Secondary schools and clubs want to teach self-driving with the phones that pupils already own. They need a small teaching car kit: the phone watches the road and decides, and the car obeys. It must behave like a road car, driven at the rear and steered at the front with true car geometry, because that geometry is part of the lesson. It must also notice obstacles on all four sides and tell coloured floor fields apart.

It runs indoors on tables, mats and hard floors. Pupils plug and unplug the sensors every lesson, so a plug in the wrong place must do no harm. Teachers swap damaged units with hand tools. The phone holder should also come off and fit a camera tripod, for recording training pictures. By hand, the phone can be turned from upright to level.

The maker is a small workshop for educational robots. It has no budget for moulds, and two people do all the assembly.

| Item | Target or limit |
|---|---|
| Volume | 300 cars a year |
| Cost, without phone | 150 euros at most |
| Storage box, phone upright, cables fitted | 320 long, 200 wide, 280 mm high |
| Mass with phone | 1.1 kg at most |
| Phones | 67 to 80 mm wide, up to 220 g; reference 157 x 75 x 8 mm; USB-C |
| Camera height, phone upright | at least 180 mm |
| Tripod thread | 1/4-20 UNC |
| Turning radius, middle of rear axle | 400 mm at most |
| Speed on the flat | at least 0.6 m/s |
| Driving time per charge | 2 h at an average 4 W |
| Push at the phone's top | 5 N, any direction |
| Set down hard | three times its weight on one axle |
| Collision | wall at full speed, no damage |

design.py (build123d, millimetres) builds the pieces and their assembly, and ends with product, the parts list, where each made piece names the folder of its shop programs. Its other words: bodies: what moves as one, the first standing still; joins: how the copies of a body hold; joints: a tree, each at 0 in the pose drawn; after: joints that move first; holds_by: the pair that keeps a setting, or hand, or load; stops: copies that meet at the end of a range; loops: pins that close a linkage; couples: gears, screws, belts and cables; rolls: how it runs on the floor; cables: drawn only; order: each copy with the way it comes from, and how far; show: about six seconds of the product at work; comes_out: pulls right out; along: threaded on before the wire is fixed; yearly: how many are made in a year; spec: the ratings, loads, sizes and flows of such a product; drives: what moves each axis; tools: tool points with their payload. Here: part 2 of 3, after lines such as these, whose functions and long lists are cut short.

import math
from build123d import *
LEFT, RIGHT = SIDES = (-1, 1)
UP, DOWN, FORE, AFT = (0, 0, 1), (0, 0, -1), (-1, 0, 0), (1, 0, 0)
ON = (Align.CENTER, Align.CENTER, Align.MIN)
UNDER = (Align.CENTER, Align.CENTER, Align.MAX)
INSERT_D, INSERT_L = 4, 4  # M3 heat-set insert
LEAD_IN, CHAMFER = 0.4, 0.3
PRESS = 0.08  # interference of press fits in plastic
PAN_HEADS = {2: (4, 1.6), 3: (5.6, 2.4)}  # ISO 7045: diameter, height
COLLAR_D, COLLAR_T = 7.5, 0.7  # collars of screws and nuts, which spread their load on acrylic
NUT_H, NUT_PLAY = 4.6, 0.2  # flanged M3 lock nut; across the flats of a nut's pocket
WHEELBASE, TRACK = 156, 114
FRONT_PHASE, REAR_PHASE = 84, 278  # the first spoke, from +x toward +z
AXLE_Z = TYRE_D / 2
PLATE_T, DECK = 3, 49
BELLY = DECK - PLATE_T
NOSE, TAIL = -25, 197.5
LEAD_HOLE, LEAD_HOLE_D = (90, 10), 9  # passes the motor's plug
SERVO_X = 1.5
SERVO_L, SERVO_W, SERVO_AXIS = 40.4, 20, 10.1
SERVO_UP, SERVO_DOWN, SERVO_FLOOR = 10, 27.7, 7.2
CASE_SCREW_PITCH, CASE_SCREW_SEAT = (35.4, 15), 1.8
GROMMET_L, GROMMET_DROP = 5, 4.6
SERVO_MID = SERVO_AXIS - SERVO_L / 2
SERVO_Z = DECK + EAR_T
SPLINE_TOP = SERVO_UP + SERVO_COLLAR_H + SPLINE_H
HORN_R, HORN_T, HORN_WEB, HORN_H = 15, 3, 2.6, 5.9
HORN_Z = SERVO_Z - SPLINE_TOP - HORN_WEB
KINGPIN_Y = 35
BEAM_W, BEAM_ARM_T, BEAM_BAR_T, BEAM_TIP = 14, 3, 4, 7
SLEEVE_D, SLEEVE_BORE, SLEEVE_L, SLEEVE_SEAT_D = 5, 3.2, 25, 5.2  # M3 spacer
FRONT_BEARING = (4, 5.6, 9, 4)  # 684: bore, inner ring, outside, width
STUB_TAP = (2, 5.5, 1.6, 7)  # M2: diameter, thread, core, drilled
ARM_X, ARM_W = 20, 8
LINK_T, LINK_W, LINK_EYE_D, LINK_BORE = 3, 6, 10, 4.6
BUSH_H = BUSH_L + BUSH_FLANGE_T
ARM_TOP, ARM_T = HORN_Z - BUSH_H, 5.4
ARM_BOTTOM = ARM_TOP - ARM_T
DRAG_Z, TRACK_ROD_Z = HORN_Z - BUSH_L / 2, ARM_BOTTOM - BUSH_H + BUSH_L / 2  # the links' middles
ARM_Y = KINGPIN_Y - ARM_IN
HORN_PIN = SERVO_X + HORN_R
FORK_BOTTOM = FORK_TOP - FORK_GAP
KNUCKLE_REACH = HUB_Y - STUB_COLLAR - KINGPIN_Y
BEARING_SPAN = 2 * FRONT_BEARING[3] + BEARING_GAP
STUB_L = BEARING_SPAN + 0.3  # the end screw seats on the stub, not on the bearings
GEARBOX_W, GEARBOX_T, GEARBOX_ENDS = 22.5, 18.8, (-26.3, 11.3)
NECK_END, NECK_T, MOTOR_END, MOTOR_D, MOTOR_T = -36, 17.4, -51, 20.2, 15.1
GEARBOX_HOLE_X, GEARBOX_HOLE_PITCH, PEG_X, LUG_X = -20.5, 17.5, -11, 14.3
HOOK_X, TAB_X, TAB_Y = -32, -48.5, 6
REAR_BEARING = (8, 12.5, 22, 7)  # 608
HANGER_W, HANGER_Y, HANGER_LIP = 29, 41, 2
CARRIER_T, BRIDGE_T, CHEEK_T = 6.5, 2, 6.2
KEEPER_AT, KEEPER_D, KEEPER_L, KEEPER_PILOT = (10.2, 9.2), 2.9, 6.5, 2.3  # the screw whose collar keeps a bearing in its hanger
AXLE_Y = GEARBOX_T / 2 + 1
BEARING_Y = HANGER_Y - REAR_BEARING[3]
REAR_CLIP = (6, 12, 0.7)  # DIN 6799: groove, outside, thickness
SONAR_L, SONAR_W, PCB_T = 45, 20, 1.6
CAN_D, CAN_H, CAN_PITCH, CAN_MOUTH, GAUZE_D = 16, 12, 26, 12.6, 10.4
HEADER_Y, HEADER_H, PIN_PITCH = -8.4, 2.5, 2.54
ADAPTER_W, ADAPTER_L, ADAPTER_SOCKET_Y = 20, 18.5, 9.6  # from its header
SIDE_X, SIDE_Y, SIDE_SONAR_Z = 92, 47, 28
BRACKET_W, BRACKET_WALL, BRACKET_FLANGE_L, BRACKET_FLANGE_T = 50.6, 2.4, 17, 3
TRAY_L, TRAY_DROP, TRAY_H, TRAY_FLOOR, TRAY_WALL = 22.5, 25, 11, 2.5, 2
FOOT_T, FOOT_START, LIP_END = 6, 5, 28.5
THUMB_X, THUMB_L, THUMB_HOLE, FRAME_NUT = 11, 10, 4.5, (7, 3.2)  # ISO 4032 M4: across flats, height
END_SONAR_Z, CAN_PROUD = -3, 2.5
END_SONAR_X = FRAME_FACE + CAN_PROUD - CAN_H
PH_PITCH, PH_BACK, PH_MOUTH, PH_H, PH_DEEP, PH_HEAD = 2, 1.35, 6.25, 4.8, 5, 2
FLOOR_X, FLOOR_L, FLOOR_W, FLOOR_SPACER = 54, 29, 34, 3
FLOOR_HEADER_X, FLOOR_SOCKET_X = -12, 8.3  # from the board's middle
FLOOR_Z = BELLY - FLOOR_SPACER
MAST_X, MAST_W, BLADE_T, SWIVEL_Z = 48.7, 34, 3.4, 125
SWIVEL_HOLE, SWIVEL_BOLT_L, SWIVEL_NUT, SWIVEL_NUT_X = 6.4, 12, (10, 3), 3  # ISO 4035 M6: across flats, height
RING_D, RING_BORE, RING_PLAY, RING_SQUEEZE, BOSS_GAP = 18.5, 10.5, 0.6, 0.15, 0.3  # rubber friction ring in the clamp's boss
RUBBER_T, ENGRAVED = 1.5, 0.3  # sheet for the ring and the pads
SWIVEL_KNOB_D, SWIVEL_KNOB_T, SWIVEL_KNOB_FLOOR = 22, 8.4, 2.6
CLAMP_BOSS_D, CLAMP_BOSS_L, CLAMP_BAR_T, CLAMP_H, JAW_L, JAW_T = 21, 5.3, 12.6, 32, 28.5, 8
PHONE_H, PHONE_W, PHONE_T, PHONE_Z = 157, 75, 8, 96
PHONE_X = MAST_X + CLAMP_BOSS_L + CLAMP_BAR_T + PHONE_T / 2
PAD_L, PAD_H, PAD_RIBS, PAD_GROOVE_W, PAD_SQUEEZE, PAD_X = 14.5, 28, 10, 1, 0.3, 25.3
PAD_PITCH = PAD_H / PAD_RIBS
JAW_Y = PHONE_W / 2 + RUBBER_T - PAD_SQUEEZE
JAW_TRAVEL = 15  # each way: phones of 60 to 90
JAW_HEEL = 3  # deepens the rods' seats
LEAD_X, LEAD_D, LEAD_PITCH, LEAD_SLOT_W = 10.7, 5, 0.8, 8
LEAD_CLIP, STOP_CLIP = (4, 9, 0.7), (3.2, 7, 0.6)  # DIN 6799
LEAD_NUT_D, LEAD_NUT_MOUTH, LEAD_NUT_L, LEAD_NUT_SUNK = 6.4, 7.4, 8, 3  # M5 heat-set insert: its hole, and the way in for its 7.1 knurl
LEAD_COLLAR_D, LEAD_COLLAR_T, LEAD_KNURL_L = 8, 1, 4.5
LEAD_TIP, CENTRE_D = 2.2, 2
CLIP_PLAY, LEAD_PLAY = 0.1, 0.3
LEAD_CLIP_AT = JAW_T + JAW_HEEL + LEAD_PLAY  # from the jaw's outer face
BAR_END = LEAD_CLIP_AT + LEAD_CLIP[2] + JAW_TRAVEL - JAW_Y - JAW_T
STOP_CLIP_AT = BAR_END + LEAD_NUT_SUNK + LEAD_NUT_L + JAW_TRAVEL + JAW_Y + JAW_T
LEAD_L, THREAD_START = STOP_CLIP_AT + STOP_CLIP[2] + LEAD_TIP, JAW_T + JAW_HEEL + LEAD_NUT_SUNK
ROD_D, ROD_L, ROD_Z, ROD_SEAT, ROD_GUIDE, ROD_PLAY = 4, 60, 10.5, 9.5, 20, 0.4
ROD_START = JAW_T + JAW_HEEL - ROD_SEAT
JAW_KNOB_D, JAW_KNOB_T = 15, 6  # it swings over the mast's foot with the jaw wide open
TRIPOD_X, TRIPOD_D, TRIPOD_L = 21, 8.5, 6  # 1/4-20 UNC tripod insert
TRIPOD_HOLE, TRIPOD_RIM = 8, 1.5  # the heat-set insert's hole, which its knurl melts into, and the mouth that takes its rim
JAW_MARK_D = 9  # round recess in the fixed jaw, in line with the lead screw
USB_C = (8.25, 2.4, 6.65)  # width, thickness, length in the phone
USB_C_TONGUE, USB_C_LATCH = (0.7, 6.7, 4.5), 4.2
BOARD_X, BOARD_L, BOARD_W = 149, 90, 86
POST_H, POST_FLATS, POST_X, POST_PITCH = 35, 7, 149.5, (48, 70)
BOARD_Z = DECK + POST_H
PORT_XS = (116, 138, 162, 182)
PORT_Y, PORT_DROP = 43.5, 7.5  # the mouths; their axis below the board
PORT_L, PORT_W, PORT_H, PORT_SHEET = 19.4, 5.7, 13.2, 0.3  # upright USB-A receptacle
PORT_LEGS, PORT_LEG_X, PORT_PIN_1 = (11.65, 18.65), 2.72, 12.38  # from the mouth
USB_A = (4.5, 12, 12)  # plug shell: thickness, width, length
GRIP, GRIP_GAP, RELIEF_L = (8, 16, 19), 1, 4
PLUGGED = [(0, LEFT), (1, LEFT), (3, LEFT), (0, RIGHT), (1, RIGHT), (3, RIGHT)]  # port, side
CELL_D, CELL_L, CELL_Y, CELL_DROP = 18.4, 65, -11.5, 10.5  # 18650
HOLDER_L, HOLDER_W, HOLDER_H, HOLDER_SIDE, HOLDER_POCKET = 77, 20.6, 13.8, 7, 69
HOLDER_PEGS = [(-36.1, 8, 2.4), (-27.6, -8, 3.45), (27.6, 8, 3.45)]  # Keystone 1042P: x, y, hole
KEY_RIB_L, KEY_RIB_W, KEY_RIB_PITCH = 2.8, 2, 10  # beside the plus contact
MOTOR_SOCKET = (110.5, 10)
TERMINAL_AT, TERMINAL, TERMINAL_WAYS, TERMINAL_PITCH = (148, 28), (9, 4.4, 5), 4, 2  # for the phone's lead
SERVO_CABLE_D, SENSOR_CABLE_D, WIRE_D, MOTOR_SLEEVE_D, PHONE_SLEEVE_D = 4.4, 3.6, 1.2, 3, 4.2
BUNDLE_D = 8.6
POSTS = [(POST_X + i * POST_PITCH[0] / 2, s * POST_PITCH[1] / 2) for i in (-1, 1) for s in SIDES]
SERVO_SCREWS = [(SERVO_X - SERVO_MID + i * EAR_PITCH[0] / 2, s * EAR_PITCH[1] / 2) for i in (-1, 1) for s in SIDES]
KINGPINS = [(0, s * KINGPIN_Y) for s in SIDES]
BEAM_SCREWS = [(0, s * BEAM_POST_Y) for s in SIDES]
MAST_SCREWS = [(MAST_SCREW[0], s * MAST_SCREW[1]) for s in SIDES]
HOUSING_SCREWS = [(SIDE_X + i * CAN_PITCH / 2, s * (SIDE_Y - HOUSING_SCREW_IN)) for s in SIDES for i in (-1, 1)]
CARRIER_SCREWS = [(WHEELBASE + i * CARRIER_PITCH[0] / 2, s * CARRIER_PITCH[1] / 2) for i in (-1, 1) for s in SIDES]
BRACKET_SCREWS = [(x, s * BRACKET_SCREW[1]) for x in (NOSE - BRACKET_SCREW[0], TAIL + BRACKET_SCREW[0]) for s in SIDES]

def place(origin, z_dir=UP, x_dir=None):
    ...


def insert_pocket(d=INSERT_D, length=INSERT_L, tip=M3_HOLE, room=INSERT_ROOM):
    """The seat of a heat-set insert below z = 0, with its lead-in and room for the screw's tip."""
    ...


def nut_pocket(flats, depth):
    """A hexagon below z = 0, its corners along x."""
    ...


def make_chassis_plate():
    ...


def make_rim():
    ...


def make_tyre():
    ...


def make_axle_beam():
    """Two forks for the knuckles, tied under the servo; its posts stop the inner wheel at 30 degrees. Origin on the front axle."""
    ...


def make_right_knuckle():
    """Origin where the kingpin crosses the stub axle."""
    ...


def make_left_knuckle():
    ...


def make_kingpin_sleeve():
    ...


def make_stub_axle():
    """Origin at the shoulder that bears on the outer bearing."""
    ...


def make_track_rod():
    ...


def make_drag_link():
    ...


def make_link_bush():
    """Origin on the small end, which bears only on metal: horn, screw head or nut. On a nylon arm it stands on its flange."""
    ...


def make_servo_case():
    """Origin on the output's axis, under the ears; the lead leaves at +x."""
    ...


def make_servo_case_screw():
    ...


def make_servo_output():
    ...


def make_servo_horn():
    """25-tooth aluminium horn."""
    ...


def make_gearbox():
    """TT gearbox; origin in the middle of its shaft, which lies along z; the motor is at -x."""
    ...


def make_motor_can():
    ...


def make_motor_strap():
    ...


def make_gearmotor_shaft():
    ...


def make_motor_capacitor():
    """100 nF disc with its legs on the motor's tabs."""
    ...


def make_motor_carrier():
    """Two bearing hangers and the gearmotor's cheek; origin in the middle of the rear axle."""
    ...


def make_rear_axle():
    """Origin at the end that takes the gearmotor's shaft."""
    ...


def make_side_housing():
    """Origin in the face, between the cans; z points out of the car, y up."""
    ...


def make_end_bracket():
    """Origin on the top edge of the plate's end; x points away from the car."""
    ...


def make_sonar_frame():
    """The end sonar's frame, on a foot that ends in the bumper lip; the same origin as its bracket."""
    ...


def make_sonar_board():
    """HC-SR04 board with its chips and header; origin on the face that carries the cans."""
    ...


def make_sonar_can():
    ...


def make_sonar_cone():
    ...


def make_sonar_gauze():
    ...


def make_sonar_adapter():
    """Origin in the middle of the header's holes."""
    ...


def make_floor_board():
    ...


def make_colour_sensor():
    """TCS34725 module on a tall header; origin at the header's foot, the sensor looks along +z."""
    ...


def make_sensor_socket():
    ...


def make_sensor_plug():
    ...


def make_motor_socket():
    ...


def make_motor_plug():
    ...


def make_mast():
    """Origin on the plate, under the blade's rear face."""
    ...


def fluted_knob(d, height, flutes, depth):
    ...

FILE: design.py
def make_swivel_knob():
    with BuildPart() as knob:
        add(fluted_knob(SWIVEL_KNOB_D, SWIVEL_KNOB_T, 12, 0.7))
        with BuildSketch(Plane.XY.offset(SWIVEL_KNOB_FLOOR)):  # the head of an M6 bolt is bonded in
            RegularPolygon(5.15, 6, major_radius=False)
        extrude(amount=SWIVEL_KNOB_T, mode=Mode.SUBTRACT)
        Hole(SWIVEL_HOLE / 2)
    return knob.part


def make_jaw_knob():
    with BuildPart() as knob:
        add(fluted_knob(JAW_KNOB_D, JAW_KNOB_T, 14, 0.3))
        with Locations(place((0, 0, 0), DOWN)):
            CounterSinkHole((LEAD_D - PRESS) / 2, LEAD_D / 2 + LEAD_IN, LEAD_KNURL_L + 0.5, 90)
    return knob.part


def jaw_plate(side):
    """A jaw with a rounded tip, in the clamp's frame: the origin is on the swivel's axis, on the mast."""
    with BuildPart() as jaw:
        with BuildSketch() as section:
            with Locations((CLAMP_BOSS_L + JAW_L / 2, side * (JAW_Y + JAW_T / 2))):
                Rectangle(JAW_L, JAW_T)
            fillet(section.vertices().sort_by_distance((2 * JAW_L, side * 2 * JAW_Y, 0))[0], 4.5)
        extrude(amount=CLAMP_H / 2, both=True)
    return jaw.part


def make_clamp_body():
    outside = JAW_Y + JAW_T
    nut, rod_end, tip_end = BAR_END + LEAD_NUT_SUNK, ROD_START + ROD_L + JAW_TRAVEL + 2 - outside, LEAD_L + JAW_TRAVEL + 2 - outside
    with BuildPart() as body:
        with Locations((CLAMP_BOSS_L, BAR_END)):
            Box(CLAMP_BAR_T, outside - BAR_END, CLAMP_H, align=(Align.MIN, Align.MIN, Align.CENTER))
        add(jaw_plate(RIGHT))
        chamfer(body.faces().sort_by(Axis.Z)[0].edges() + body.faces().sort_by(Axis.Z)[-1].edges(), 0.5)
        with BuildSketch(Plane.YZ.offset(BOSS_GAP)):
            Circle(CLAMP_BOSS_D / 2)
        extrude(amount=CLAMP_BOSS_L - BOSS_GAP)
        with BuildSketch(Plane.YZ):  # seat of the friction ring, which alone bears on the mast
            Circle((RING_D + RING_PLAY) / 2)
            Circle((RING_BORE - RING_PLAY) / 2, mode=Mode.SUBTRACT)
        extrude(amount=RUBBER_T - RING_SQUEEZE, mode=Mode.SUBTRACT)
        with Locations(place((CLAMP_BOSS_L + CLAMP_BAR_T, 0, 0), AFT)):  # the swivel's nut goes in from behind
            add(nut_pocket(SWIVEL_NUT[0], CLAMP_BOSS_L + CLAMP_BAR_T - SWIVEL_NUT_X), mode=Mode.SUBTRACT)
            Hole(SWIVEL_HOLE / 2)
        with BuildSketch():  # mouth and seat of the lead nut
            with Locations((LEAD_X, 0)):
                mouth, seat = LEAD_NUT_MOUTH / 2, LEAD_NUT_D / 2
                Polygon((0, BAR_END), (mouth, BAR_END), (mouth, nut - LEAD_IN), (seat, nut), (seat, nut + LEAD_NUT_L), (0, nut + LEAD_NUT_L), align=None)
        revolve(axis=Axis((LEAD_X, 0, 0), (0, 1, 0)), mode=Mode.SUBTRACT)
        with BuildSketch(Plane.YZ.offset(LEAD_X - LEAD_SLOT_W / 2)):  # slot for the screw's tip, through which its clip is fitted
            with Locations((nut + LEAD_NUT_L - 0.5, 0)):
                RectangleRounded(tip_end - nut - LEAD_NUT_L, LEAD_SLOT_W, 0.5, align=(Align.MIN, Align.CENTER))
        extrude(amount=CLAMP_BAR_T, mode=Mode.SUBTRACT)
        with Locations(*[place((LEAD_X, BAR_END, s * ROD_Z), (0, -1, 0)) for s in SIDES]):
            CounterSinkHole((ROD_D + ROD_PLAY) / 2, ROD_D / 2 + 0.7, ROD_GUIDE + 2, 90)
        with BuildSketch(Plane.XZ.offset(-BAR_END)):  # the upper bore is a slot, so that the rods can't jam
            with Locations((LEAD_X, ROD_Z)):
                SlotCenterToCenter(0.6, ROD_D + ROD_PLAY, rotation=90)
        extrude(amount=-ROD_GUIDE - 2, mode=Mode.SUBTRACT)
        with BuildSketch(Plane.YZ.offset(LEAD_X - ROD_D / 2 - 1)):  # pockets for the rods' ends
            with Locations(*[((BAR_END + ROD_GUIDE + rod_end) / 2, s * ROD_Z) for s in SIDES]):
                RectangleRounded(rod_end - BAR_END - ROD_GUIDE, ROD_D + 2.4, 1)
        extrude(amount=CLAMP_BAR_T, mode=Mode.SUBTRACT)
        with Locations(place((TRIPOD_X, outside, 0), (0, 1, 0))):
            add(insert_pocket(TRIPOD_D - PRESS, TRIPOD_RIM, 6.6, TRIPOD_L + 0.5), mode=Mode.SUBTRACT)
            Hole(TRIPOD_HOLE / 2, TRIPOD_L)
        with Locations(place((LEAD_X, outside, 0), (0, 1, 0))):
            Hole(JAW_MARK_D / 2, 0.3)
    return body.part


def make_swivel_ring():
    return ring(RING_BORE, RING_D, RUBBER_T)


def make_tripod_insert():
    with BuildPart() as insert:
        add(ring(6.35, TRIPOD_D, TRIPOD_RIM, UNDER))
        add(ring(6.35, TRIPOD_HOLE + PRESS, TRIPOD_L, UNDER))  # below the rim its knurl lies in the plastic, and it is drawn at its hole's size
        with PolarLocations(TRIPOD_D / 2, 24):
            Box(0.5, 0.5, TRIPOD_RIM, rotation=(0, 0, 45), align=UNDER, mode=Mode.SUBTRACT)  # knurl
    return insert.part


def make_clamp_jaw():
    outside = -JAW_Y - JAW_T
    with BuildPart() as jaw:
        add(jaw_plate(LEFT))
        with Locations((CLAMP_BOSS_L, -JAW_Y)):
            Box(CLAMP_BAR_T, JAW_HEEL, CLAMP_H, align=(Align.MIN, Align.MIN, Align.CENTER))
        chamfer(jaw.faces().sort_by(Axis.Z)[0].edges() + jaw.faces().sort_by(Axis.Z)[-1].edges(), 0.5)
        with BuildSketch(Plane.XZ.offset(-outside)):  # shallow panel behind the knob
            with Locations((LEAD_X + 0.6, 0)):
                Rectangle(10.3, CLAMP_H - 2.4)
                Circle(LEAD_COLLAR_D / 2 + 0.8, mode=Mode.SUBTRACT)
        extrude(amount=-0.3, mode=Mode.SUBTRACT)
        with Locations(place((LEAD_X, JAW_HEEL - JAW_Y, 0), (0, 1, 0))):
            Hole(LEAD_D / 2 + 0.25)
        with Locations(*[place((LEAD_X, JAW_HEEL - JAW_Y, s * ROD_Z), (0, 1, 0)) for s in SIDES]):
            CounterSinkHole(ROD_D / 2 + 0.15, ROD_D / 2 + 0.55, ROD_SEAT, 90)  # the rods are bonded in
    return jaw.part


def make_lead_screw():
    """Origin under the collar, on the jaw's outer face."""
    r, end = LEAD_D / 2, -LEAD_COLLAR_T - LEAD_KNURL_L
    with BuildPart() as screw:
        with BuildSketch(Plane.XZ):
            Polygon((0, end), (r - LEAD_IN, end), (r, end + LEAD_IN), (r, -LEAD_COLLAR_T), (LEAD_COLLAR_D / 2, -LEAD_COLLAR_T), (LEAD_COLLAR_D / 2, 0), (r, 0),
                    (r, LEAD_L - LEAD_IN), (r - LEAD_IN, LEAD_L), (CENTRE_D / 2, LEAD_L), (0, LEAD_L - CENTRE_D * math.sin(math.radians(60))), align=None)
            for z, (groove, _, thickness) in ((LEAD_CLIP_AT, LEAD_CLIP), (STOP_CLIP_AT, STOP_CLIP)):
                with Locations((groove / 2, z - CLIP_PLAY)):
                    Rectangle(r, thickness + CLIP_PLAY, align=(Align.MIN, Align.MIN), mode=Mode.SUBTRACT)
        revolve(axis=Axis.Z)
    return screw.part


def make_jaw_pad():
    with BuildPart() as pad:
        with BuildSketch():
            RectangleRounded(PAD_L, PAD_H, 0.8)
        extrude(amount=RUBBER_T)
        with Locations((0, 0, RUBBER_T)), GridLocations(0, PAD_PITCH, 1, PAD_RIBS - 1):  # the ribs stand between engraved grooves
            Box(PAD_L - 2 * PAD_GROOVE_W, PAD_GROOVE_W, ENGRAVED, align=UNDER, mode=Mode.SUBTRACT)
    return pad.part


def make_phone():
    """Origin in the middle of its lower end; the cameras look toward -x."""
    with BuildPart() as phone:
        with BuildSketch(Plane.YZ):
            with Locations((0, PHONE_H / 2)):
                RectangleRounded(PHONE_W, PHONE_H, 9)
        extrude(amount=PHONE_T / 2, both=True)
        fillet(phone.faces().sort_by(Axis.X)[0].edges(), 3)
        fillet(phone.faces().sort_by(Axis.X)[-1].edges(), 1.6)
        with BuildSketch(Plane.YZ.offset(PHONE_T / 2)):  # edge of the screen's glass
            with Locations((0, PHONE_H / 2)):
                RectangleRounded(PHONE_W - 4, PHONE_H - 4, 7)
        extrude(amount=0.3)
        with BuildSketch(Plane.YZ.offset(-PHONE_T / 2)):
            with Locations((23, PHONE_H - 26)):
                RectangleRounded(16, 36, 5)
        extrude(amount=-1.3)
        with Locations(*[place((-PHONE_T / 2 - 1.3, 23, PHONE_H - z), FORE) for z in (15, 26, 37)]):
            Hole(4, 0.4)  # lenses
        with BuildSketch(Plane.XZ.offset(PHONE_W / 2)):
            with Locations((0.3, 109)):
                SlotOverall(20, 1.8, rotation=90)  # volume key
        extrude(amount=0.5)
        with BuildSketch():  # USB-C receptacle
            SlotOverall(*USB_C[:2], rotation=90)
        extrude(amount=USB_C[2], mode=Mode.SUBTRACT)
        with Locations((0, 0, USB_C[2])):  # its tongue, notched for the plug's latches
            Box(*USB_C_TONGUE, align=UNDER)
        with Locations(*[(0, s * USB_C_TONGUE[1] / 2, USB_C_LATCH) for s in SIDES]):
            Box(1, 1, 1.4, mode=Mode.SUBTRACT)
    return phone.part


def make_phone_plug():
    """Bare USB-C plug on its paddle; origin at the phone's port."""
    with BuildPart() as plug:
        with BuildSketch(Plane.XY.offset(USB_C[2])):
            SlotOverall(*USB_C[:2], rotation=90)
        extrude(amount=-USB_C[2] - 3)
        with BuildSketch(Plane.XY.offset(-3)):
            SlotOverall(9, 3.4, rotation=90)
        extrude(amount=-3)
        with Locations((0, 0, -6)):
            Box(1, 7, 9, align=UNDER)
        with Locations((0, 0, USB_C[2])):
            Box(*[size + 0.1 for size in USB_C_TONGUE], align=UNDER, mode=Mode.SUBTRACT)
        with Locations(*[Location((0, s * (USB_C_TONGUE[1] / 2 + 0.15), USB_C_LATCH), (0, 90, 0)) for s in SIDES]):
            Cylinder(0.55, USB_C_TONGUE[0])  # latches
    return plug.part


# ---------------------------------------------------------------- controller

def make_board_post():
    with BuildPart() as post:
        with BuildSketch():
            RegularPolygon(POST_FLATS / 2, 6, major_radius=False)
        extrude(amount=POST_H)
        with Locations(place((0, 0, 0), DOWN), place((0, 0, POST_H))):
            add(insert_pocket(), mode=Mode.SUBTRACT)
    return post.part


def make_controller_board():
    with BuildPart() as board:
        with BuildSketch():
            RectangleRounded(BOARD_L, BOARD_W, 2)
            with Locations(*[(x - BOARD_X, y) for x, y in POSTS]):
                Circle(1.6, mode=Mode.SUBTRACT)
            with Locations(*[(x - BOARD_X, s * (PORT_Y - leg)) for x in PORT_XS for s in SIDES for leg in PORT_LEGS]):
                with GridLocations(2 * PORT_LEG_X, 0, 2, 1):
                    Circle(0.75, mode=Mode.SUBTRACT)
            with Locations((MOTOR_SOCKET[0] - BOARD_X, MOTOR_SOCKET[1])), GridLocations(0, PH_PITCH, 1, 2):
                Circle(0.375, mode=Mode.SUBTRACT)
            with Locations((TERMINAL_AT[0] - BOARD_X, TERMINAL_AT[1])), GridLocations(TERMINAL_PITCH, 0, TERMINAL_WAYS, 1):
                Circle(0.4, mode=Mode.SUBTRACT)
            for x, y, d in HOLDER_PEGS:
                with Locations((x, CELL_Y - y)):
                    Circle(d / 2, mode=Mode.SUBTRACT)
        extrude(amount=PCB_T)
    return board.part


def make_phone_terminal():
    """Push-in terminal, its wires from above; origin between its pins on the board."""
    length, width, height = TERMINAL
    with BuildPart() as block:
        Box(length, width, height, align=ON)
        chamfer(block.faces().sort_by(Axis.Z)[-1].edges(), 0.4)
        with GridLocations(TERMINAL_PITCH, 0, TERMINAL_WAYS, 1):
            Box(0.5, 0.5, PCB_T + 1, align=UNDER)
            with Locations((0, 0, height)):
                Hole(0.7, 3)
            with Locations((0, -width / 2, height - 1.5)):
                Box(1.4, 1.4, 1.2, mode=Mode.SUBTRACT)  # windows that free the wires
    return block.part


def make_port_shell():
    """Upright USB-A receptacle; origin in its mouth, z points out, y toward the board."""
    with BuildPart() as shell:
        with BuildSketch():
            RectangleRounded(PORT_W, PORT_H, 0.8)
            RectangleRounded(PORT_W - 2 * PORT_SHEET, PORT_H - 2 * PORT_SHEET, 0.5, mode=Mode.SUBTRACT)
        extrude(amount=-PORT_L)
        with Locations(*[(s * PORT_LEG_X, PORT_H / 2 - 1, -leg) for s in SIDES for leg in PORT_LEGS]):
            Box(0.26, PORT_DROP - PORT_H / 2 + 1, 1.5, align=(Align.CENTER, Align.MIN, Align.CENTER))
            Box(0.26, PORT_DROP - PORT_H / 2 + PCB_T + 2, 1.2, align=(Align.CENTER, Align.MIN, Align.CENTER))  # solder legs
        with Locations(*[(PORT_W / 2 - PORT_SHEET, s * 2.8, GRIP_GAP - USB_A[2] + 6.2) for s in SIDES]):
            Box(0.65, 1.6, 2, align=(Align.MAX, Align.CENTER, Align.CENTER))  # catches
        with Locations((0, -PORT_H / 2, 0)):
            Box(0.15, 1, PORT_L, align=UNDER, mode=Mode.SUBTRACT)  # seam of the folded sheet
    return shell.part


def make_port_tongue():
    back = GRIP_GAP - USB_A[2]
    with BuildPart() as tongue:
        with BuildSketch(Plane.XY.offset(back)):
            RectangleRounded(PORT_W - 2 * PORT_SHEET, PORT_H - 2 * PORT_SHEET, 0.5)
        extrude(amount=-PORT_L - back)
        with Locations((-0.95, 0, back)):
            Box(1.8, 11.1, -back - 0.5, align=ON)
    return tongue.part


def make_plug_shell():
    with BuildPart() as shell:
        with BuildSketch(Plane.XY.offset(GRIP_GAP)):
            RectangleRounded(*USB_A[:2], 0.5)
        extrude(amount=-USB_A[2])
        with Locations((-0.95, 0, 0)):
            Box(1.9, 11.3, USB_A[2], align=UNDER, mode=Mode.SUBTRACT)
        with Locations(*[(USB_A[0] / 2, s * 2.8, GRIP_GAP - USB_A[2] + 6.2) for s in SIDES]):
            Box(1, 2.3, 2.05, mode=Mode.SUBTRACT)  # latch windows
    return shell.part


def make_plug_grip():
    with BuildPart() as grip:
        with BuildSketch(Plane.XY.offset(GRIP_GAP)):
            RectangleRounded(*GRIP[:2], 1.8)
        extrude(amount=GRIP[2])
        fillet(grip.faces().sort_by(Axis.Z)[-1].edges(), 1.2)
        with Locations(*[Location((0, s * (GRIP[1] / 2 + 11.4), GRIP_GAP + GRIP[2] / 2), (0, 90, 0)) for s in SIDES]):
            Cylinder(12, GRIP[0], mode=Mode.SUBTRACT)  # finger hollows
        with Locations((0, 0, GRIP_GAP + GRIP[2])):
            Cone(2.8, 2.4, RELIEF_L, align=ON)
    return grip.part


def make_cell_holder():
    """Board-mounted 18650 holder; origin on the board, the cell along x with its plus pole at -x."""
    with BuildPart() as holder:
        Box(HOLDER_L, HOLDER_W, HOLDER_H, align=ON)
        with Locations(Location((0, 0, CELL_DROP), (0, 90, 0))):
            Cylinder(CELL_D / 2, HOLDER_POCKET, mode=Mode.SUBTRACT)
        with Locations((0, 0, HOLDER_SIDE)):
            Box(CELL_L - 14, HOLDER_W, HOLDER_H, align=ON, mode=Mode.SUBTRACT)  # room for fingers
        with Locations((0, 0, HOLDER_SIDE - 3)), GridLocations(HOLDER_POCKET - 2, 0, 2, 1):
            Box(2, HOLDER_W, HOLDER_H, align=ON, mode=Mode.SUBTRACT)  # frees the four clips
        with Locations((0, 0, 0.5)), GridLocations(HOLDER_POCKET - 0.3, 0, 2, 1):
            Box(0.3, 5 - PRESS, HOLDER_SIDE, align=ON, mode=Mode.SUBTRACT)  # slots for the contacts
        with Locations((-HOLDER_POCKET / 2, 0)), GridLocations(0, KEY_RIB_PITCH, 1, 2):  # only the cell's button reaches the plus contact
            Box(KEY_RIB_L, KEY_RIB_W, HOLDER_H, align=(Align.MIN, Align.CENTER, Align.MIN))
        for x, y, d in HOLDER_PEGS:
            with Locations((x, y)):
                Cylinder(d / 2 - 0.15, PCB_T - 0.1, align=UNDER)
    return holder.part


def make_cell_contact():
    """Leaf at the pocket's end; origin on the cell's axis, the cell at +z."""
    reach = (HOLDER_POCKET - CELL_L) / 2 + 0.2
    with BuildPart() as contact:
        with BuildSketch(Plane.YZ):
            Polygon((0.5 - CELL_DROP, 0), (-5.4, 0), (-1, reach - 0.3), (1, reach - 0.3), (3, reach - 1), (3, reach - 0.7), (1, reach), (-1, reach), (-5.5, 0.3),
                    (0.5 - CELL_DROP, 0.3), align=None)
        extrude(amount=2.5, both=True)
    return contact.part


def make_cell():
    """Origin on its flat minus end."""
    with BuildPart() as cell:
        Cylinder(CELL_D / 2, CELL_L - 1.2, align=ON)
        chamfer(cell.edges().filter_by(GeomType.CIRCLE), 0.4)
        Cylinder(3.3, CELL_L, align=ON)
    return cell.part


def make_cable_tie():
    """Closed round a bundle along z, its head toward +y."""
    with BuildPart() as tie:
        with BuildSketch():
            Circle(BUNDLE_D / 2 + 1)
            Circle(BUNDLE_D / 2, mode=Mode.SUBTRACT)
        extrude(amount=1.25, both=True)
        with Locations((0, BUNDLE_D / 2 + 2, 0)):
            Box(4.5, 3.4, 4.2)
    return tie.part


# ---------------------------------------------------------------- standard parts

def pan_screw(d, length, collar=False):
    head, height = PAN_HEADS[round(d)]
    with BuildPart() as screw:
        Cylinder(head / 2, height, align=ON)
        fillet(screw.edges().sort_by(Axis.Z)[-1], 0.55 * height)
        if collar:
            Cylinder(COLLAR_D / 2, COLLAR_T, align=ON)
        with Locations((0, 0, height)), PolarLocations(0, 2, angular_range=180):
            Box(0.55 * head, 0.13 * head, 0.55 * height, align=UNDER, mode=Mode.SUBTRACT)
        Cylinder(d / 2, length, align=UNDER)
        chamfer(screw.edges().sort_by(Axis.Z)[0], 0.12 * d)
    return screw.part


def ring(bore, outside, height, align=ON):
    with BuildPart() as part:
        Cylinder(outside / 2, height, align=align)
        Hole(bore / 2)
    return part.part


def hex_nut(d, flats, height):
    with BuildPart() as nut:
        with BuildSketch():
            RegularPolygon(flats / 2, 6, major_radius=False)
        extrude(amount=height)
        Hole(d / 2)
    return nut.part


def make_lock_nut():
    with BuildPart() as nut:
        Cylinder(COLLAR_D / 2, COLLAR_T, align=ON)
        add(hex_nut(3, 5.5, NUT_H - 1.6))
        with Locations((0, 0, NUT_H)):
            Cone(2.6, 2.2, 1.6, align=UNDER)
        Hole(1.5)
    return nut.part


def make_swivel_bolt():
    with BuildPart() as bolt:
        with BuildSketch():
            RegularPolygon(5, 6, major_radius=False)
        extrude(amount=4)
        Cylinder(3, SWIVEL_BOLT_L, align=UNDER)
        chamfer(bolt.edges().sort_by(Axis.Z)[0], 0.6)
    return bolt.part


def make_thumb_screw():
    with BuildPart() as screw:
        Cylinder(8, 3.5, align=ON)
        chamfer(screw.edges().filter_by(GeomType.CIRCLE), 0.4)
        with PolarLocations(8, 36):
            Box(0.6, 0.6, 3.5, rotation=(0, 0, 45), align=ON, mode=Mode.SUBTRACT)
        Cylinder(2, THUMB_L, align=UNDER)
        chamfer(screw.faces().sort_by(Axis.Z)[0].edges(), 0.4)
    return screw.part


def e_clip(groove, outside, thickness):
    with BuildPart() as clip:
        with BuildSketch():
            Circle(outside / 2)
            Circle(groove / 2, mode=Mode.SUBTRACT)
            Rectangle(outside, 0.85 * groove, align=(Align.MIN, Align.CENTER), mode=Mode.SUBTRACT)
        extrude(amount=thickness)
    return clip.part


def make_guide_rod():
    with BuildPart() as rod:
        Cylinder(ROD_D / 2, ROD_L, align=ON)
        chamfer(rod.edges().filter_by(GeomType.CIRCLE), LEAD_IN)
    return rod.part


def bearing(bore, middle, outside, width):
    """Inner and outer ring; balls and shields are left out"""
    return ring(bore, middle, width), ring(middle + 0.1, outside, width)


# ---------------------------------------------------------------- where things stand

def spun(angle):
    return (math.cos(math.radians(angle)), 0, math.sin(math.radians(angle)))


def on_axle(x, side, y, phase=0):
    """z points out of the car on that side, y from the centreline."""
    return place((x, side * y, AXLE_Z), (0, side, 0), spun(phase))


def at(where, x=0, y=0, z=0):
    return tuple((where * Pos(x, y, z)).position)


WHEELS = [on_axle(x, s, TRACK / 2, phase) for x, phase in ((0, FRONT_PHASE), (WHEELBASE, REAR_PHASE)) for s in SIDES]
SERVO = place((SERVO_X, 0, SERVO_Z), DOWN, FORE)
GEARMOTOR = on_axle(WHEELBASE, LEFT, 0)
ENDS = [place((NOSE, 0, DECK), UP, FORE), place((TAIL, 0, DECK))]
HOUSINGS = [place((SIDE_X, s * SIDE_Y, SIDE_SONAR_Z), (0, s, 0), (-s, 0, 0)) for s in SIDES]
SONARS = [h * Pos(0, 0, -CAN_H) for h in HOUSINGS] + [e * place((END_SONAR_X, 0, END_SONAR_Z), AFT) for e in ENDS]  # left, right, front, rear
CANS = [m * Pos(s * CAN_PITCH / 2, 0) for m in SONARS for s in SIDES]
ADAPTERS = [m * place((0, HEADER_Y, -PCB_T - HEADER_H), DOWN, FORE) for m in SONARS]
FLOOR = place((FLOOR_X, 0, FLOOR_Z), DOWN)
SENSOR_SOCKETS = [a * Pos(0, ADAPTER_SOCKET_Y, PCB_T) for a in ADAPTERS] + [FLOOR * Pos(FLOOR_SOCKET_X, 0, PCB_T) * Rot(0, 0, -90)]
MOTOR_PORT = place((*MOTOR_SOCKET, BOARD_Z), DOWN, (0, -1, 0))
PORTS = {(k, s): place((x, s * PORT_Y, BOARD_Z - PORT_DROP), (0, s, 0), (-s, 0, 0)) for s in SIDES for k, x in enumerate(PORT_XS)}
CLAMP = Pos(MAST_X, 0, SWIVEL_Z)
LEAD = CLAMP * place((LEAD_X, -JAW_Y - JAW_T, 0), (0, 1, 0))
HOLDER = place((BOARD_X, CELL_Y, BOARD_Z), DOWN)
TIES = [place((x, s * 65, z), (-3, -4 * s, -1.6), (4 * s, -3, 0)) for s, x, z in ((LEFT, 87, 78), (RIGHT, 91, 72))] + [
    place((71, 51, 61), (-4, -1.2, -3), (1.2, -4, 0))]  # z along the bundle, y up
PHONE_TERMINAL = Pos(*TERMINAL_AT, BOARD_Z + PCB_T)

if __name__ == "__main__":
    rim, tyre, post, bush, lock_nut = make_rim(), make_tyre(), make_board_post(), make_link_bush(), make_lock_nut()
    m3x8, m3x12, m3x20, insert = pan_screw(3, 8), pan_screw(3, 12), pan_screw(3, 20), ring(3, INSERT_D, INSERT_L, UNDER)
    collared_m3x8 = pan_screw(3, 8, collar=True)
    front_inner, front_outer = bearing(*FRONT_BEARING)
    rear_inner, rear_outer = bearing(*REAR_BEARING)
    front_bearings = [on_axle(0, s, KINGPIN_Y + KNUCKLE_REACH - y) for s in SIDES for y in (BEARING_SPAN, FRONT_BEARING[3])]
    stubs = [on_axle(0, s, KINGPIN_Y + KNUCKLE_REACH, FRONT_PHASE) for s in SIDES]
    axles = [on_axle(WHEELBASE, s, AXLE_Y, REAR_PHASE) for s in SIDES]
    can, cone, gauze, sonar, adapter = make_sonar_can(), make_sonar_cone(), make_sonar_gauze(), make_sonar_board(), make_sonar_adapter()
    port_shell, port_tongue, plug_shell, plug_grip = make_port_shell(), make_port_tongue(), make_plug_shell(), make_plug_grip()
    assembly = Compound(children=[
        Pos(0, 0, BELLY) * make_chassis_plate(),  # Chassis plate-1
        *[w * rim for w in WHEELS],  # Rim
        *[w * tyre for w in WHEELS],  # Tyre

        SERVO * make_servo_case(),  # Servo case-1
        SERVO * make_servo_output(),  # Servo output-1
        *[SERVO * place((SERVO_MID + i * CASE_SCREW_PITCH[0] / 2, s * CASE_SCREW_PITCH[1] / 2, CASE_SCREW_SEAT - SERVO_DOWN), DOWN) * make_servo_case_screw() for i in (-1, 1) for s in SIDES],  # Servo case screw
        *[Pos(x, y, SERVO_Z) * m3x12 for x, y in SERVO_SCREWS],  # Servo screw

        *[place((x, y, BELLY), DOWN, (0, 1, 0)) * lock_nut for x, y in SERVO_SCREWS],  # Servo nut
        Pos(SERVO_X, 0, HORN_Z) * make_servo_horn(),  # Servo horn-1
        *[place((x, 0, z), DOWN) * m3x8 for x, z in ((SERVO_X, HORN_Z), (HORN_PIN, HORN_Z - BUSH_H))],  # Horn screw
        Pos(0, 0, AXLE_Z) * make_axle_beam(),  # Axle beam-1
        *[Pos(x, y, BELLY) * insert for x, y in BEAM_SCREWS],  # Beam insert
        *[Pos(x, y, DECK) * collared_m3x8 for x, y in BEAM_SCREWS],  # Beam screw
        Pos(0, -KINGPIN_Y, AXLE_Z) * make_left_knuckle(),  # Left knuckle-1
        Pos(0, KINGPIN_Y, AXLE_Z) * make_right_knuckle(),  # Right knuckle-1
        *[Pos(x, y, BELLY - SLEEVE_L) * make_kingpin_sleeve() for x, y in KINGPINS],  # Kingpin sleeve
        *[Pos(x, y, DECK) * pan_screw(3, 40, collar=True) for x, y in KINGPINS],  # Kingpin screw
        *[place((x, y, FORK_BOTTOM - BEAM_BAR_T), DOWN) * lock_nut for x, y in KINGPINS],  # Kingpin nut
        *[b * front_outer for b in front_bearings],  # Front bearing outer ring
        *[b * front_inner for b in front_bearings],  # Front bearing inner ring
        *[s * make_stub_axle() for s in stubs],  # Stub axle
        *[s * place((0, 0, -STUB_L), DOWN) * ring(2.2, 5, 0.3) for s in stubs],  # Stub washer
        *[s * place((0, 0, -STUB_L - 0.3), DOWN) * pan_screw(2, 5) for s in stubs],  # Stub screw
        place((ARM_X, 0, TRACK_ROD_Z - LINK_T / 2), UP, (0, 1, 0)) * make_track_rod(),  # Track rod-1
        place(((ARM_X + HORN_PIN) / 2, ARM_Y / 2, DRAG_Z - LINK_T / 2), UP, (ARM_X - HORN_PIN, ARM_Y, 0)) * make_drag_link(),  # Drag link-1
        *[Pos(ARM_X, s * ARM_Y, ARM_BOTTOM - BUSH_H) * bush for s in SIDES],  # Link bush
        place((ARM_X, ARM_Y, ARM_TOP + BUSH_H), DOWN) * bush,  # Link bush-3
        place((HORN_PIN, 0, HORN_Z), DOWN) * bush,  # Link bush-4
        Pos(ARM_X, -ARM_Y, ARM_TOP) * pan_screw(3, 16),  # Left link screw-1
        Pos(ARM_X, ARM_Y, ARM_TOP + BUSH_H) * m3x20,  # Right link screw-1
        *[place((ARM_X, s * ARM_Y, ARM_BOTTOM - BUSH_H), DOWN) * lock_nut for s in SIDES],  # Link nut

        Pos(WHEELBASE, 0, AXLE_Z) * make_motor_carrier(),  # Motor carrier-1
        *[Pos(x, y, BELLY) * insert for x, y in CARRIER_SCREWS],  # Carrier insert
        *[Pos(x, y, DECK) * collared_m3x8 for x, y in CARRIER_SCREWS],  # Carrier screw
        GEARMOTOR * make_gearbox(),  # Gearmotor gearbox-1
        GEARMOTOR * make_motor_can(),  # Gearmotor motor-1
        GEARMOTOR * make_motor_strap(),  # Gearmotor strap-1
        on_axle(WHEELBASE, LEFT, 0, REAR_PHASE) * make_gearmotor_shaft(),  # Gearmotor shaft-1
        GEARMOTOR * Pos(TAB_X, 0, -NECK_T / 2 - 1.1) * make_motor_capacitor(),  # Motor capacitor-1
        *[GEARMOTOR * place((GEARBOX_HOLE_X, s * GEARBOX_HOLE_PITCH / 2, -GEARBOX_T / 2 - CHEEK_T), DOWN) * insert for s in SIDES],  # Cheek insert
        *[GEARMOTOR * Pos(GEARBOX_HOLE_X, s * GEARBOX_HOLE_PITCH / 2, GEARBOX_T / 2) * pan_screw(3, 25) for s in SIDES],  # Gearbox screw
        *[a * make_rear_axle() for a in axles],  # Rear axle
        *[on_axle(WHEELBASE, s, BEARING_Y) * rear_outer for s in SIDES],  # Rear bearing outer ring
        *[on_axle(WHEELBASE, s, BEARING_Y) * rear_inner for s in SIDES],  # Rear bearing inner ring
        *[on_axle(WHEELBASE, s, HANGER_Y + CLIP_PLAY / 2, 90) * e_clip(*REAR_CLIP) for s in SIDES],  # Axle clip
        *[place((WHEELBASE + KEEPER_AT[0], s * HANGER_Y, AXLE_Z + KEEPER_AT[1]), (0, s, 0)) * pan_screw(KEEPER_D, KEEPER_L, collar=True) for s in SIDES],  # Bearing screw

        *[h * make_side_housing() for h in HOUSINGS],  # Side housing
        *[Pos(x, y, BELLY) * insert for x, y in HOUSING_SCREWS],  # Housing insert
        *[Pos(x, y, DECK) * m3x8 for x, y in HOUSING_SCREWS],  # Housing screw
        *[e * make_end_bracket() for e in ENDS],  # End bracket
        *[Pos(x, y, DECK + BRACKET_FLANGE_T) * m3x12 for x, y in BRACKET_SCREWS],  # Bracket screw
        *[place((x, y, BELLY), DOWN) * lock_nut for x, y in BRACKET_SCREWS],  # Bracket nut
        *[e * make_sonar_frame() for e in ENDS],  # Sonar frame
        *[e * Pos(THUMB_X, 0, TRAY_FLOOR - TRAY_DROP + FOOT_T - FRAME_NUT[1]) * hex_nut(4, *FRAME_NUT) for e in ENDS],  # Frame nut
        *[e * place((THUMB_X, 0, -TRAY_DROP), DOWN) * make_thumb_screw() for e in ENDS],  # Thumb screw
        *[m * sonar for m in SONARS],  # Sonar module
        *[c * can for c in CANS],  # Sonar can
        *[c * Pos(0, 0, CAN_H - 4) * cone for c in CANS],  # Sonar cone
        *[c * Pos(0, 0, CAN_H - 1.3) * Rot(0, 0, 45) * gauze for c in CANS],  # Sonar gauze
        *[a * adapter for a in ADAPTERS],  # Sonar adapter
        FLOOR * make_floor_board(),  # Floor board-1
        FLOOR * Pos(FLOOR_HEADER_X, 0, PCB_T) * make_colour_sensor(),  # Colour sensor-1
        *[Pos(x, y, FLOOR_Z) * ring(3.2, 6, FLOOR_SPACER) for x, y in MAST_SCREWS],  # Floor spacer
        *[s * make_sensor_socket() for s in SENSOR_SOCKETS],  # Sensor socket
        *[s * make_sensor_plug() for s in SENSOR_SOCKETS],  # Sensor plug

        Pos(MAST_X, 0, DECK) * make_mast(),  # Mast-1
        *[place((x, y, DECK), DOWN) * insert for x, y in MAST_SCREWS],  # Mast insert
        *[place((x, y, FLOOR_Z - PCB_T), DOWN) * m3x12 for x, y in MAST_SCREWS],  # Mast screw
        CLAMP * place((-BLADE_T, 0, 0), FORE) * make_swivel_knob(),  # Swivel knob-1
        CLAMP * place((-BLADE_T - SWIVEL_KNOB_FLOOR, 0, 0), FORE) * make_swivel_bolt(),  # Swivel bolt-1
        CLAMP * make_clamp_body(),  # Clamp body-1
        CLAMP * place((-RING_SQUEEZE, 0, 0), AFT) * make_swivel_ring(),  # Swivel ring-1
        CLAMP * place((SWIVEL_NUT_X, 0, 0), AFT) * hex_nut(6, *SWIVEL_NUT),  # Swivel nut-1
        CLAMP * place((TRIPOD_X, JAW_Y + JAW_T, 0), (0, 1, 0)) * make_tripod_insert(),  # Tripod insert-1
        CLAMP * place((LEAD_X, BAR_END + LEAD_NUT_SUNK, 0), (0, -1, 0)) * ring(LEAD_D, LEAD_NUT_D + PRESS, LEAD_NUT_L, UNDER),  # Lead nut-1
        CLAMP * make_clamp_jaw(),  # Clamp jaw-1
        *[LEAD * Pos(0, s * ROD_Z, ROD_START) * make_guide_rod() for s in SIDES],  # Guide rod
        LEAD * make_lead_screw(),  # Lead screw-1
        LEAD * place((0, 0, -LEAD_COLLAR_T), DOWN) * make_jaw_knob(),  # Jaw knob-1
        LEAD * Pos(0, 0, LEAD_CLIP_AT) * e_clip(*LEAD_CLIP),  # Lead clip-1
        LEAD * place((0, 0, STOP_CLIP_AT), UP, FORE) * e_clip(*STOP_CLIP),  # Stop clip-1
        *[CLAMP * place((PAD_X, s * JAW_Y, 0), (0, -s, 0)) * make_jaw_pad() for s in SIDES],  # Jaw pad
        Pos(PHONE_X, 0, PHONE_Z) * make_phone(),  # Phone-1
        Pos(PHONE_X, 0, PHONE_Z) * make_phone_plug(),  # Phone plug-1

        *[Pos(x, y, DECK) * post for x, y in POSTS],  # Board post
        *[place((x, y, z), way) * insert for x, y in POSTS for z, way in ((DECK, DOWN), (BOARD_Z, UP))],  # Post insert
        *[place((x, y, BELLY), DOWN) * m3x8 for x, y in POSTS],  # Post screw
        Pos(BOARD_X, 0, BOARD_Z) * make_controller_board(),  # Controller board-1
        *[Pos(x, y, BOARD_Z + PCB_T) * m3x8 for x, y in POSTS],  # Board screw
        *[p * port_shell for p in PORTS.values()],  # Port shell
        *[p * port_tongue for p in PORTS.values()],  # Port tongue
        *[PORTS[p] * plug_shell for p in PLUGGED],  # Plug shell
        *[PORTS[p] * plug_grip for p in PLUGGED],  # Plug grip
        MOTOR_PORT * make_motor_socket(),  # Motor socket-1
        MOTOR_PORT * make_motor_plug(),  # Motor plug-1
        PHONE_TERMINAL * make_phone_terminal(),  # Phone terminal-1
        HOLDER * make_cell_holder(),  # Cell holder-1
        *[HOLDER * place((s * HOLDER_POCKET / 2, 0, CELL_DROP), (-s, 0, 0), (0, -s, 0)) * make_cell_contact() for s in SIDES],  # Cell contact
        HOLDER * place((CELL_L / 2, 0, CELL_DROP), FORE) * make_cell(),  # Cell-1
        *[tie * make_cable_tie() for tie in TIES],  # Cable tie
    ])


# ---------------------------------------------------------------- the product

def copies(name, *numbers):
    return [f"{name}-{k}" for k in numbers]


def every(name, count):
    return copies(name, *range(1, count + 1))


def made(name, material, finish, **more):
    return {name: {"folder": name.lower().replace(" ", "_"), "material": material, "finish": finish, **more}}


def unit(bought, material, finish, grams, **more):
    return {"bought": bought, "material": material, "finish": finish, "grams": grams, **more}


def thread(male, d, pitch, start, end):
    return {"male": male, "d": d, "pitch": pitch, "from": list(start), "to": list(end)}


def collar_screw(length, grams):
    return unit(f"pan head screw with collar M3 x {length}, DIN 967", "zinc steel", "zinc steel", grams, threads=[thread(True, 3, 0.5, (0, 0, 0), (0, 0, -length))])


def put(names, way=None, travel=30, **more):
    return {"put": [names] if isinstance(names, str) else names, **({"from": list(way), "travel": travel} if way else {}), **more}


def group(name, *steps):
    return {"group": name, "steps": list(steps)}


def cable(d, finish, *points):
    return {"d": d, "finish": finish, "through": [list(p) if isinstance(p[0], str) else ["chassis", list(p)] for p in points]}


def out(side):
    return (0, side, 0)


BLACK, BLUE, RED = "#1d1d1f plastic", "#6fd0ee plastic", "#c8353c plastic"
WIRE_COLOURS = (RED, "#e2572b plastic", "#5a3a30 plastic", BLACK)  # pins 1 to 4, at port and sensor alike: 5 V, trigger or clock, echo or data, ground
WHEEL_NAME = "wheel 65 x 26 for TT gear motors, five spokes, rubber tyre, push-on hub 5.4 with two flats"
SERVO_NAME = "hobby servo standard 55 g, metal gears, potentiometer, 4.8 to 6 V; 1 N m and 2 A stalled at 6 V"
MOTOR_NAME = "yellow TT gear motor, brushed, 1:48, 6 V, 200 rpm, 1 A stalled, double shaft, 100 nF across its tabs"
SONAR_NAME = "ultrasonic distance sensor module HC-SR04, straight header, 5 V 15 mA"
PORT_NAME = "USB-A receptacle, upright, blue, 5 V 3 A"
PLUG_NAME = "USB-A plug, moulded on its cable, 3 A"
HOLDER_NAME = "battery holder 1 x 18650, board mount, polarised, high-current bronze contacts, 10 A"
NAMED_SIDES = [(1, LEFT, "left"), (2, RIGHT, "right")]
SONAR_WAYS = [out(LEFT), out(RIGHT), FORE, AFT]


def sonar_steps(k):
    """A sonar with its adapter board, glued into its holder from behind."""
    way = SONAR_WAYS[k - 1]
    back = tuple(-v for v in way)
    parts = [f"Sonar module-{k}"] + [c for name in ("Sonar can", "Sonar cone", "Sonar gauze") for c in copies(name, 2 * k - 1, 2 * k)]
    return group(f"sonar {k}", put(parts), group(f"adapter {k}", put(f"Sonar adapter-{k}"), put(f"Sensor socket-{k}", back, 10)), put(f"@adapter {k}", back, 10))


def knuckle_steps(k, side, name):
    """The bearings are pressed in by their outer rings; the stub is pushed into its wheel first, and then slides into them."""
    inner, outer = 2 * k - 1, 2 * k
    return group(f"{name} knuckle", put(f"{name.title()} knuckle-1"),
                 put([f"Front bearing outer ring-{inner}", f"Front bearing inner ring-{inner}"], out(-side), 25),
                 put([f"Front bearing outer ring-{outer}", f"Front bearing inner ring-{outer}"], out(side), 10),
                 group(f"{name} wheel", put([f"Rim-{k}", f"Tyre-{k}"]), put(f"Stub axle-{k}", out(-side), 25)), put(f"@{name} wheel", out(side)),
                 put(f"Stub washer-{k}", out(-side), 20), put(f"Stub screw-{k}", out(-side), 25))


def axle_steps(k, side, name):
    """A rear axle takes its bearing and clip on the bench; the bearing is then pressed into the hanger by its outer ring."""
    return group(f"{name} axle", put(f"Rear axle-{k}"), put([f"Rear bearing outer ring-{k}", f"Rear bearing inner ring-{k}"], out(side), 25), put(f"Axle clip-{k}", DOWN, 20))


def from_port(port, side):
    return ["chassis", list(at(PORTS[port, side], z=GRIP_GAP + GRIP[2] + RELIEF_L)), list(out(side))]


def pigtail(socket, spread, *points):
    """Four wires side by side, from a sensor's plug along the points to the end of its cable's jacket. Pin 1 is at the socket's +x."""
    wires = []
    mouth = list(Vector(at(socket, y=1)) - Vector(at(socket)))
    pins = {colour: at(socket, (1.5 - k) * PH_PITCH, PH_MOUTH + PH_HEAD, PH_H / 2) for k, colour in enumerate(WIRE_COLOURS)}
    for k, (colour, pin) in enumerate(sorted(pins.items(), key=lambda wire: Vector(wire[1]).dot(Vector(spread)))):
        step = Vector(spread).normalized() * (k - 1.5) * (WIRE_D + 0.1)
        wires.append(cable(WIRE_D, colour, ["chassis", list(pin), mouth], *[tuple(Vector(p) + step) for p in points[:-1]], tuple(Vector(points[-1]) + step / 2)))
    return wires


def tied(k, across, up):
    """A point in a cable tie."""
    return ["chassis", list(at(TIES[k], across, up)), list(Vector(at(TIES[k], z=1)) - Vector(at(TIES[k])))]


# Rails, all from one 18650 cell (3.7 V, 3.2 Ah, 10 A) through a 5 A resettable fuse, protection that trips from 12 A, and the main switch, which cuts every drive:
#   6.6 V, 1.3 A: step-up U1 -> diode and reservoir -> controller module (6.3 V, 0.1 A); bridge U4 -> motor socket -> two black leads -> gearmotor
#     (6 V at its rated load, 0.9 A stalled; braked by shorting). The controller reads the bridge's shunt, and cuts a stalled motor after 0.5 s
#   5.1 V, 2 A: step-up U2 -> resettable fuse (holds 2 A) -> left port 1, with the pulse from the controller -> thick blue cable -> servo and its potentiometer (1.7 A stalled)
#   5.1 V, 1 A: step-up U3 -> resettable fuse (holds 1.1 A) -> the other seven ports -> blue cables -> left sonar, floor sensor, front, right and rear sonar
#     (20 mA each); terminal -> red lead -> phone (0.5 A)
# Every port has 5.1 V, so a plug in the wrong one does no harm. The cell gives 3.2 A in a tight turn, and 7.3 A when it is low and both drives stall.
JACKET_ENDS = [(73, -25, 32), (73, 25, 32), (-18, 7, 36.5), (186, 4, 36), (80, -18, 27)]  # left, right, front, rear, floor
SLEEVE_ENDS = [(TERMINAL_AT[0] - 4, TERMINAL_AT[1], 94.5), (65, 0, 69)]
MOTOR_SLEEVES = {s: [(x, LEAD_HOLE[1] + s * MOTOR_SLEEVE_D / 2, z) for x, z in ((105 - s, 66 + s), (96 - s, 57.5 + s), (LEAD_HOLE[0], DECK), (LEAD_HOLE[0], BELLY - 2))] for s in SIDES}
CABLES = [
    cable(SERVO_CABLE_D, "#5cc3ee plastic", from_port(0, LEFT), (111.5, -77.5, 78.5), (103.5, -80, 81), (94, -75.5, 82.5), tied(0, 0, 2.2), (72, -41, 67), (56, -26, 56), (36, -21, 52.5),
          (14, -23, 57), (-5, -27, 64), (-21.5, -23, 69.5), (-26, -12, 73), (-21, -2.5, 74.5), ["chassis", list(at(SERVO, SERVO_AXIS + GROMMET_L, 0, GROMMET_DROP - SERVO_DOWN)), list(AFT)]),
    cable(SENSOR_CABLE_D, BLUE, from_port(1, LEFT), (131, -81, 72), (114, -84, 72), (100, -78, 75), tied(0, -2, -1.6), (76, -54, 67), (66, -52, 57), (62, -51, 45), (60, -44, 35), (63, -34, 31), JACKET_ENDS[0]),
    cable(SENSOR_CABLE_D, BLUE, from_port(3, LEFT), (176, -80, 75), (150, -85, 76), (124, -86, 76), (104, -83, 77), tied(0, 2, -1.6), (73, -56, 70), (62, -53, 59), (58, -53, 45), (57, -45, 32), (59, -32, 26), (68, -21, 26), JACKET_ENDS[4]),
    cable(SENSOR_CABLE_D, BLUE, from_port(1, RIGHT), (131, 81, 73), (115, 84, 72), (102, 77, 73), tied(1, 0, -2), (81, 55.5, 65), tied(2, 0, -2), (65, 50.5, 53), (62, 51, 45), (60, 44, 35), (63, 34, 31), JACKET_ENDS[1]),
    cable(SENSOR_CABLE_D, BLUE, from_port(0, RIGHT), (111.5, 76.5, 77), (105.5, 78.5, 77.5), (97, 74.5, 77), tied(1, 0, 2), (80, 55, 69), tied(2, 0, 2), (60, 48.5, 55), (53, 48, 46), (49, 38, 37), (42, 24, 37), (28, 15, 40), (10, 12.5, 41.5), (-5, 12.5, 40), JACKET_ENDS[2]),
    cable(SENSOR_CABLE_D, BLUE, from_port(3, RIGHT), (184, 76, 74), (196, 79, 56), (196, 60, 45), (191, 44, 40), (183, 29, 38), (182, 15, 36), JACKET_ENDS[3]),
    *pigtail(SENSOR_SOCKETS[0], (1, 0, 1), (89, -26, 42), (83, -25, 40), (78, -25, 33.5), JACKET_ENDS[0]),
    *pigtail(SENSOR_SOCKETS[1], (1, 0, 1), (89, 26, 42), (83, 25, 40), (78, 25, 33.5), JACKET_ENDS[1]),
    *pigtail(SENSOR_SOCKETS[2], (0.5, 1, 0), (-36, 0, 65), (-34, 3, 73), (-29.5, 8, 69), (-31, 12, 57), (-31.5, 11, 46), (-30.5, 7, 38.5), (-26, 5.5, 36), JACKET_ENDS[2]),
    *pigtail(SENSOR_SOCKETS[3], (1, 0.5, 0), (206, -1, 68), (202, -8, 82), (201, -19, 80), (203, -26, 60), (206, -28, 38), (210, -27, 23.5), (207, -17, 21.5), (196, -6, 21), (193, 0, 31), JACKET_ENDS[3]),
    *pigtail(SENSOR_SOCKETS[4], (0, 1, 0), (79, -1, 38), (87, -7, 33), (87, -15, 28), JACKET_ENDS[4]),
    *[cable(WIRE_D, BLACK, ["chassis", list(at(MOTOR_PORT, -s * PH_PITCH / 2, PH_MOUTH + PH_HEAD, PH_H / 2)), list(FORE)], (98.5, LEAD_HOLE[1] + s, 79.5), (100, LEAD_HOLE[1] + s, 75.5),
            (106 - s, LEAD_HOLE[1] + s, 71.5 + s), *MOTOR_SLEEVES[s], (92, LEAD_HOLE[1] + s + 1, 39 + s), (99, 11, AXLE_Z + s * TAB_Y), at(GEARMOTOR, TAB_X - 0.2, s * TAB_Y, -MOTOR_T / 2 - 2)) for s in SIDES],
    *[cable(MOTOR_SLEEVE_D, BLACK, *MOTOR_SLEEVES[s]) for s in SIDES],
    cable(PHONE_SLEEVE_D, RED, SLEEVE_ENDS[0], (126, 22, 95), (109, 13, 95), (101, 5, 88), (103, -4, 77), (105, -6, 64), (100, -6, 57), (88, -5, 55.5), (76, -3, 60.5), ["phone", list(SLEEVE_ENDS[1])]),
    *[cable(WIRE_D, colour, tuple(Vector(SLEEVE_ENDS[0]) + (0, s * 0.7)), ["chassis", list(at(PHONE_TERMINAL, (s - 2) * TERMINAL_PITCH / 2, 0, TERMINAL[2])), list(DOWN)]) for s, colour in zip(SIDES, WIRE_COLOURS[1:3])],
    *[cable(WIRE_D, colour, *[["phone", list(p)] for p in (Vector(SLEEVE_ENDS[1]) + (0, s * 0.7), (64.5, s, 74), (PHONE_X, s * 2, PHONE_Z - 15))]) for s, colour in zip(SIDES, WIRE_COLOURS[1:3])],
]

product = {
    "name": "AI vision robot car kit",
    "yearly": 300,
    "pieces": {
        **made("Chassis plate", "acrylic", "#f2f2f0 plastic"),
        **made("Axle beam", "PETG", BLACK),
        **made("Left knuckle", "PA12", BLACK),
        **made("Right knuckle", "PA12", BLACK),
        **made("Stub axle", "stainless steel 303", "stainless steel", threads=[thread(False, 2, 0.4, (0, 0, -STUB_L), (0, 0, STUB_TAP[1] - STUB_L))]),
        **made("Track rod", "acetal (POM)", BLACK),
        **made("Drag link", "acetal (POM)", BLACK),
        **made("Link bush", "brass C360", "brass"),
        **made("Motor carrier", "PETG", BLACK),
        **made("Rear axle", "aluminium 6061-T6", "black anodised aluminium"),
        **made("Side housing", "PETG", "#2a2a2c plastic"),
        **made("End bracket", "PETG", "#2a2a2c plastic"),
        **made("Sonar frame", "PETG", "#2a2a2c plastic"),
        **made("Board post", "PETG", BLACK),
        **made("Mast", "PA12", BLACK),
        **made("Swivel knob", "PA12", BLACK),
        **made("Clamp body", "PA12", BLACK),
        **made("Clamp jaw", "PA12", BLACK),
        **made("Jaw knob", "PA12", BLACK),
        **made("Lead screw", "stainless steel 303", "stainless steel", threads=[thread(True, LEAD_D, LEAD_PITCH, (0, 0, LEAD_L), (0, 0, THREAD_START))]),
        **made("Jaw pad", "rubber NR", "black rubber"),
        **made("Swivel ring", "rubber NR", "black rubber"),
        **made("Controller board", "FR4", "#2b3138 plastic"),
        **made("Sonar adapter", "FR4", "green plastic"),
        **made("Floor board", "FR4", "green plastic"),
        "Rim": unit(WHEEL_NAME, "abs", BLACK, 11.3),
        "Tyre": unit(WHEEL_NAME, "rubber", "#2c2c2c rubber", 19.5),
        "Servo case": unit(SERVO_NAME, "pa6, glass-filled", "#232325 plastic", 52.6),
        "Servo output": unit(SERVO_NAME, "brass", "brass", 1.2, threads=[thread(False, 3, 0.5, (0, 0, SPLINE_TOP), (0, 0, SPLINE_TOP - 7))]),
        "Servo case screw": unit(SERVO_NAME, "steel", "nickel", 0.3),
        "Servo horn": unit("servo horn 25T, aluminium, M3 at 15", "aluminium", "black anodised aluminium", 1.6, threads=[thread(False, 3, 0.5, (HORN_R, 0, 0), (HORN_R, 0, HORN_T))]),
        "Gearmotor gearbox": unit(MOTOR_NAME, "abs", "#e3c419 plastic", 11),
        "Gearmotor motor": unit(MOTOR_NAME, "zinc steel", "zinc steel", 17),
        "Gearmotor strap": unit(MOTOR_NAME, "pc", "clear", 0.4, flexible=True),
        "Gearmotor shaft": unit(MOTOR_NAME, "nylon", "white plastic", 1),
        "Motor capacitor": unit(MOTOR_NAME, "ceramic, tinned copper leads", "#c98a3a plastic", 0.1),
        "Sonar module": unit(SONAR_NAME, "circuit board, tinned pins", "#1c3f86 plastic", 4.2),
        "Sonar can": unit(SONAR_NAME, "aluminium", "aluminium", 1.7),
        "Sonar cone": unit(SONAR_NAME, "pbt", "black plastic", 0.4),
        "Sonar gauze": unit(SONAR_NAME, "stainless steel", "#8b8a84 paint", 0.05),
        "Colour sensor": unit("colour sensor module TCS34725 with white LED, 3.3 V 20 mA", "circuit board, tinned pins", "black plastic", 3),
        "Sensor socket": unit("JST PH socket, 4 ways, side entry, 2 A", "pa66, tinned brass pins", "white plastic", 0.3),
        "Sensor plug": unit("JST PH plug, 4 ways, keyed, 2 A", "pa66", "white plastic", 0.3),
        "Motor socket": unit("JST PH socket, 2 ways, side entry, 2 A", "pa66, tinned brass pins", "white plastic", 0.2),
        "Motor plug": unit("JST PH plug, 2 ways, keyed, 2 A", "pa66", "white plastic", 0.2),
        "Phone terminal": unit("push-in terminal block, 4 poles, pcb 2 mm, top entry, 2 A", "pa66, tinned brass pins", "#a9aaa2 plastic", 0.4),
        "Port shell": unit(PORT_NAME, "brass, nickel plated", "nickel", 1.7, flexible=True),  # only its two catches spring
        "Port tongue": unit(PORT_NAME, "pbt", "#1460d8 plastic", 0.8),
        "Plug shell": unit(PLUG_NAME, "steel, nickel plated", "nickel", 1.3),
        "Plug grip": unit(PLUG_NAME, "pvc", "#7fd6f2 plastic", 3.5),
        "Cell holder": unit(HOLDER_NAME, "pa66", "black plastic", 7),
        "Cell contact": unit(HOLDER_NAME, "phosphor bronze, gold plated", "gold", 0.2, flexible=True),
        "Cell": unit("lithium-ion cell 18650, button top, 3.7 V, 3.2 Ah, 10 A", "steel can in pvc sleeve", "#4f7fb0 plastic", 46),
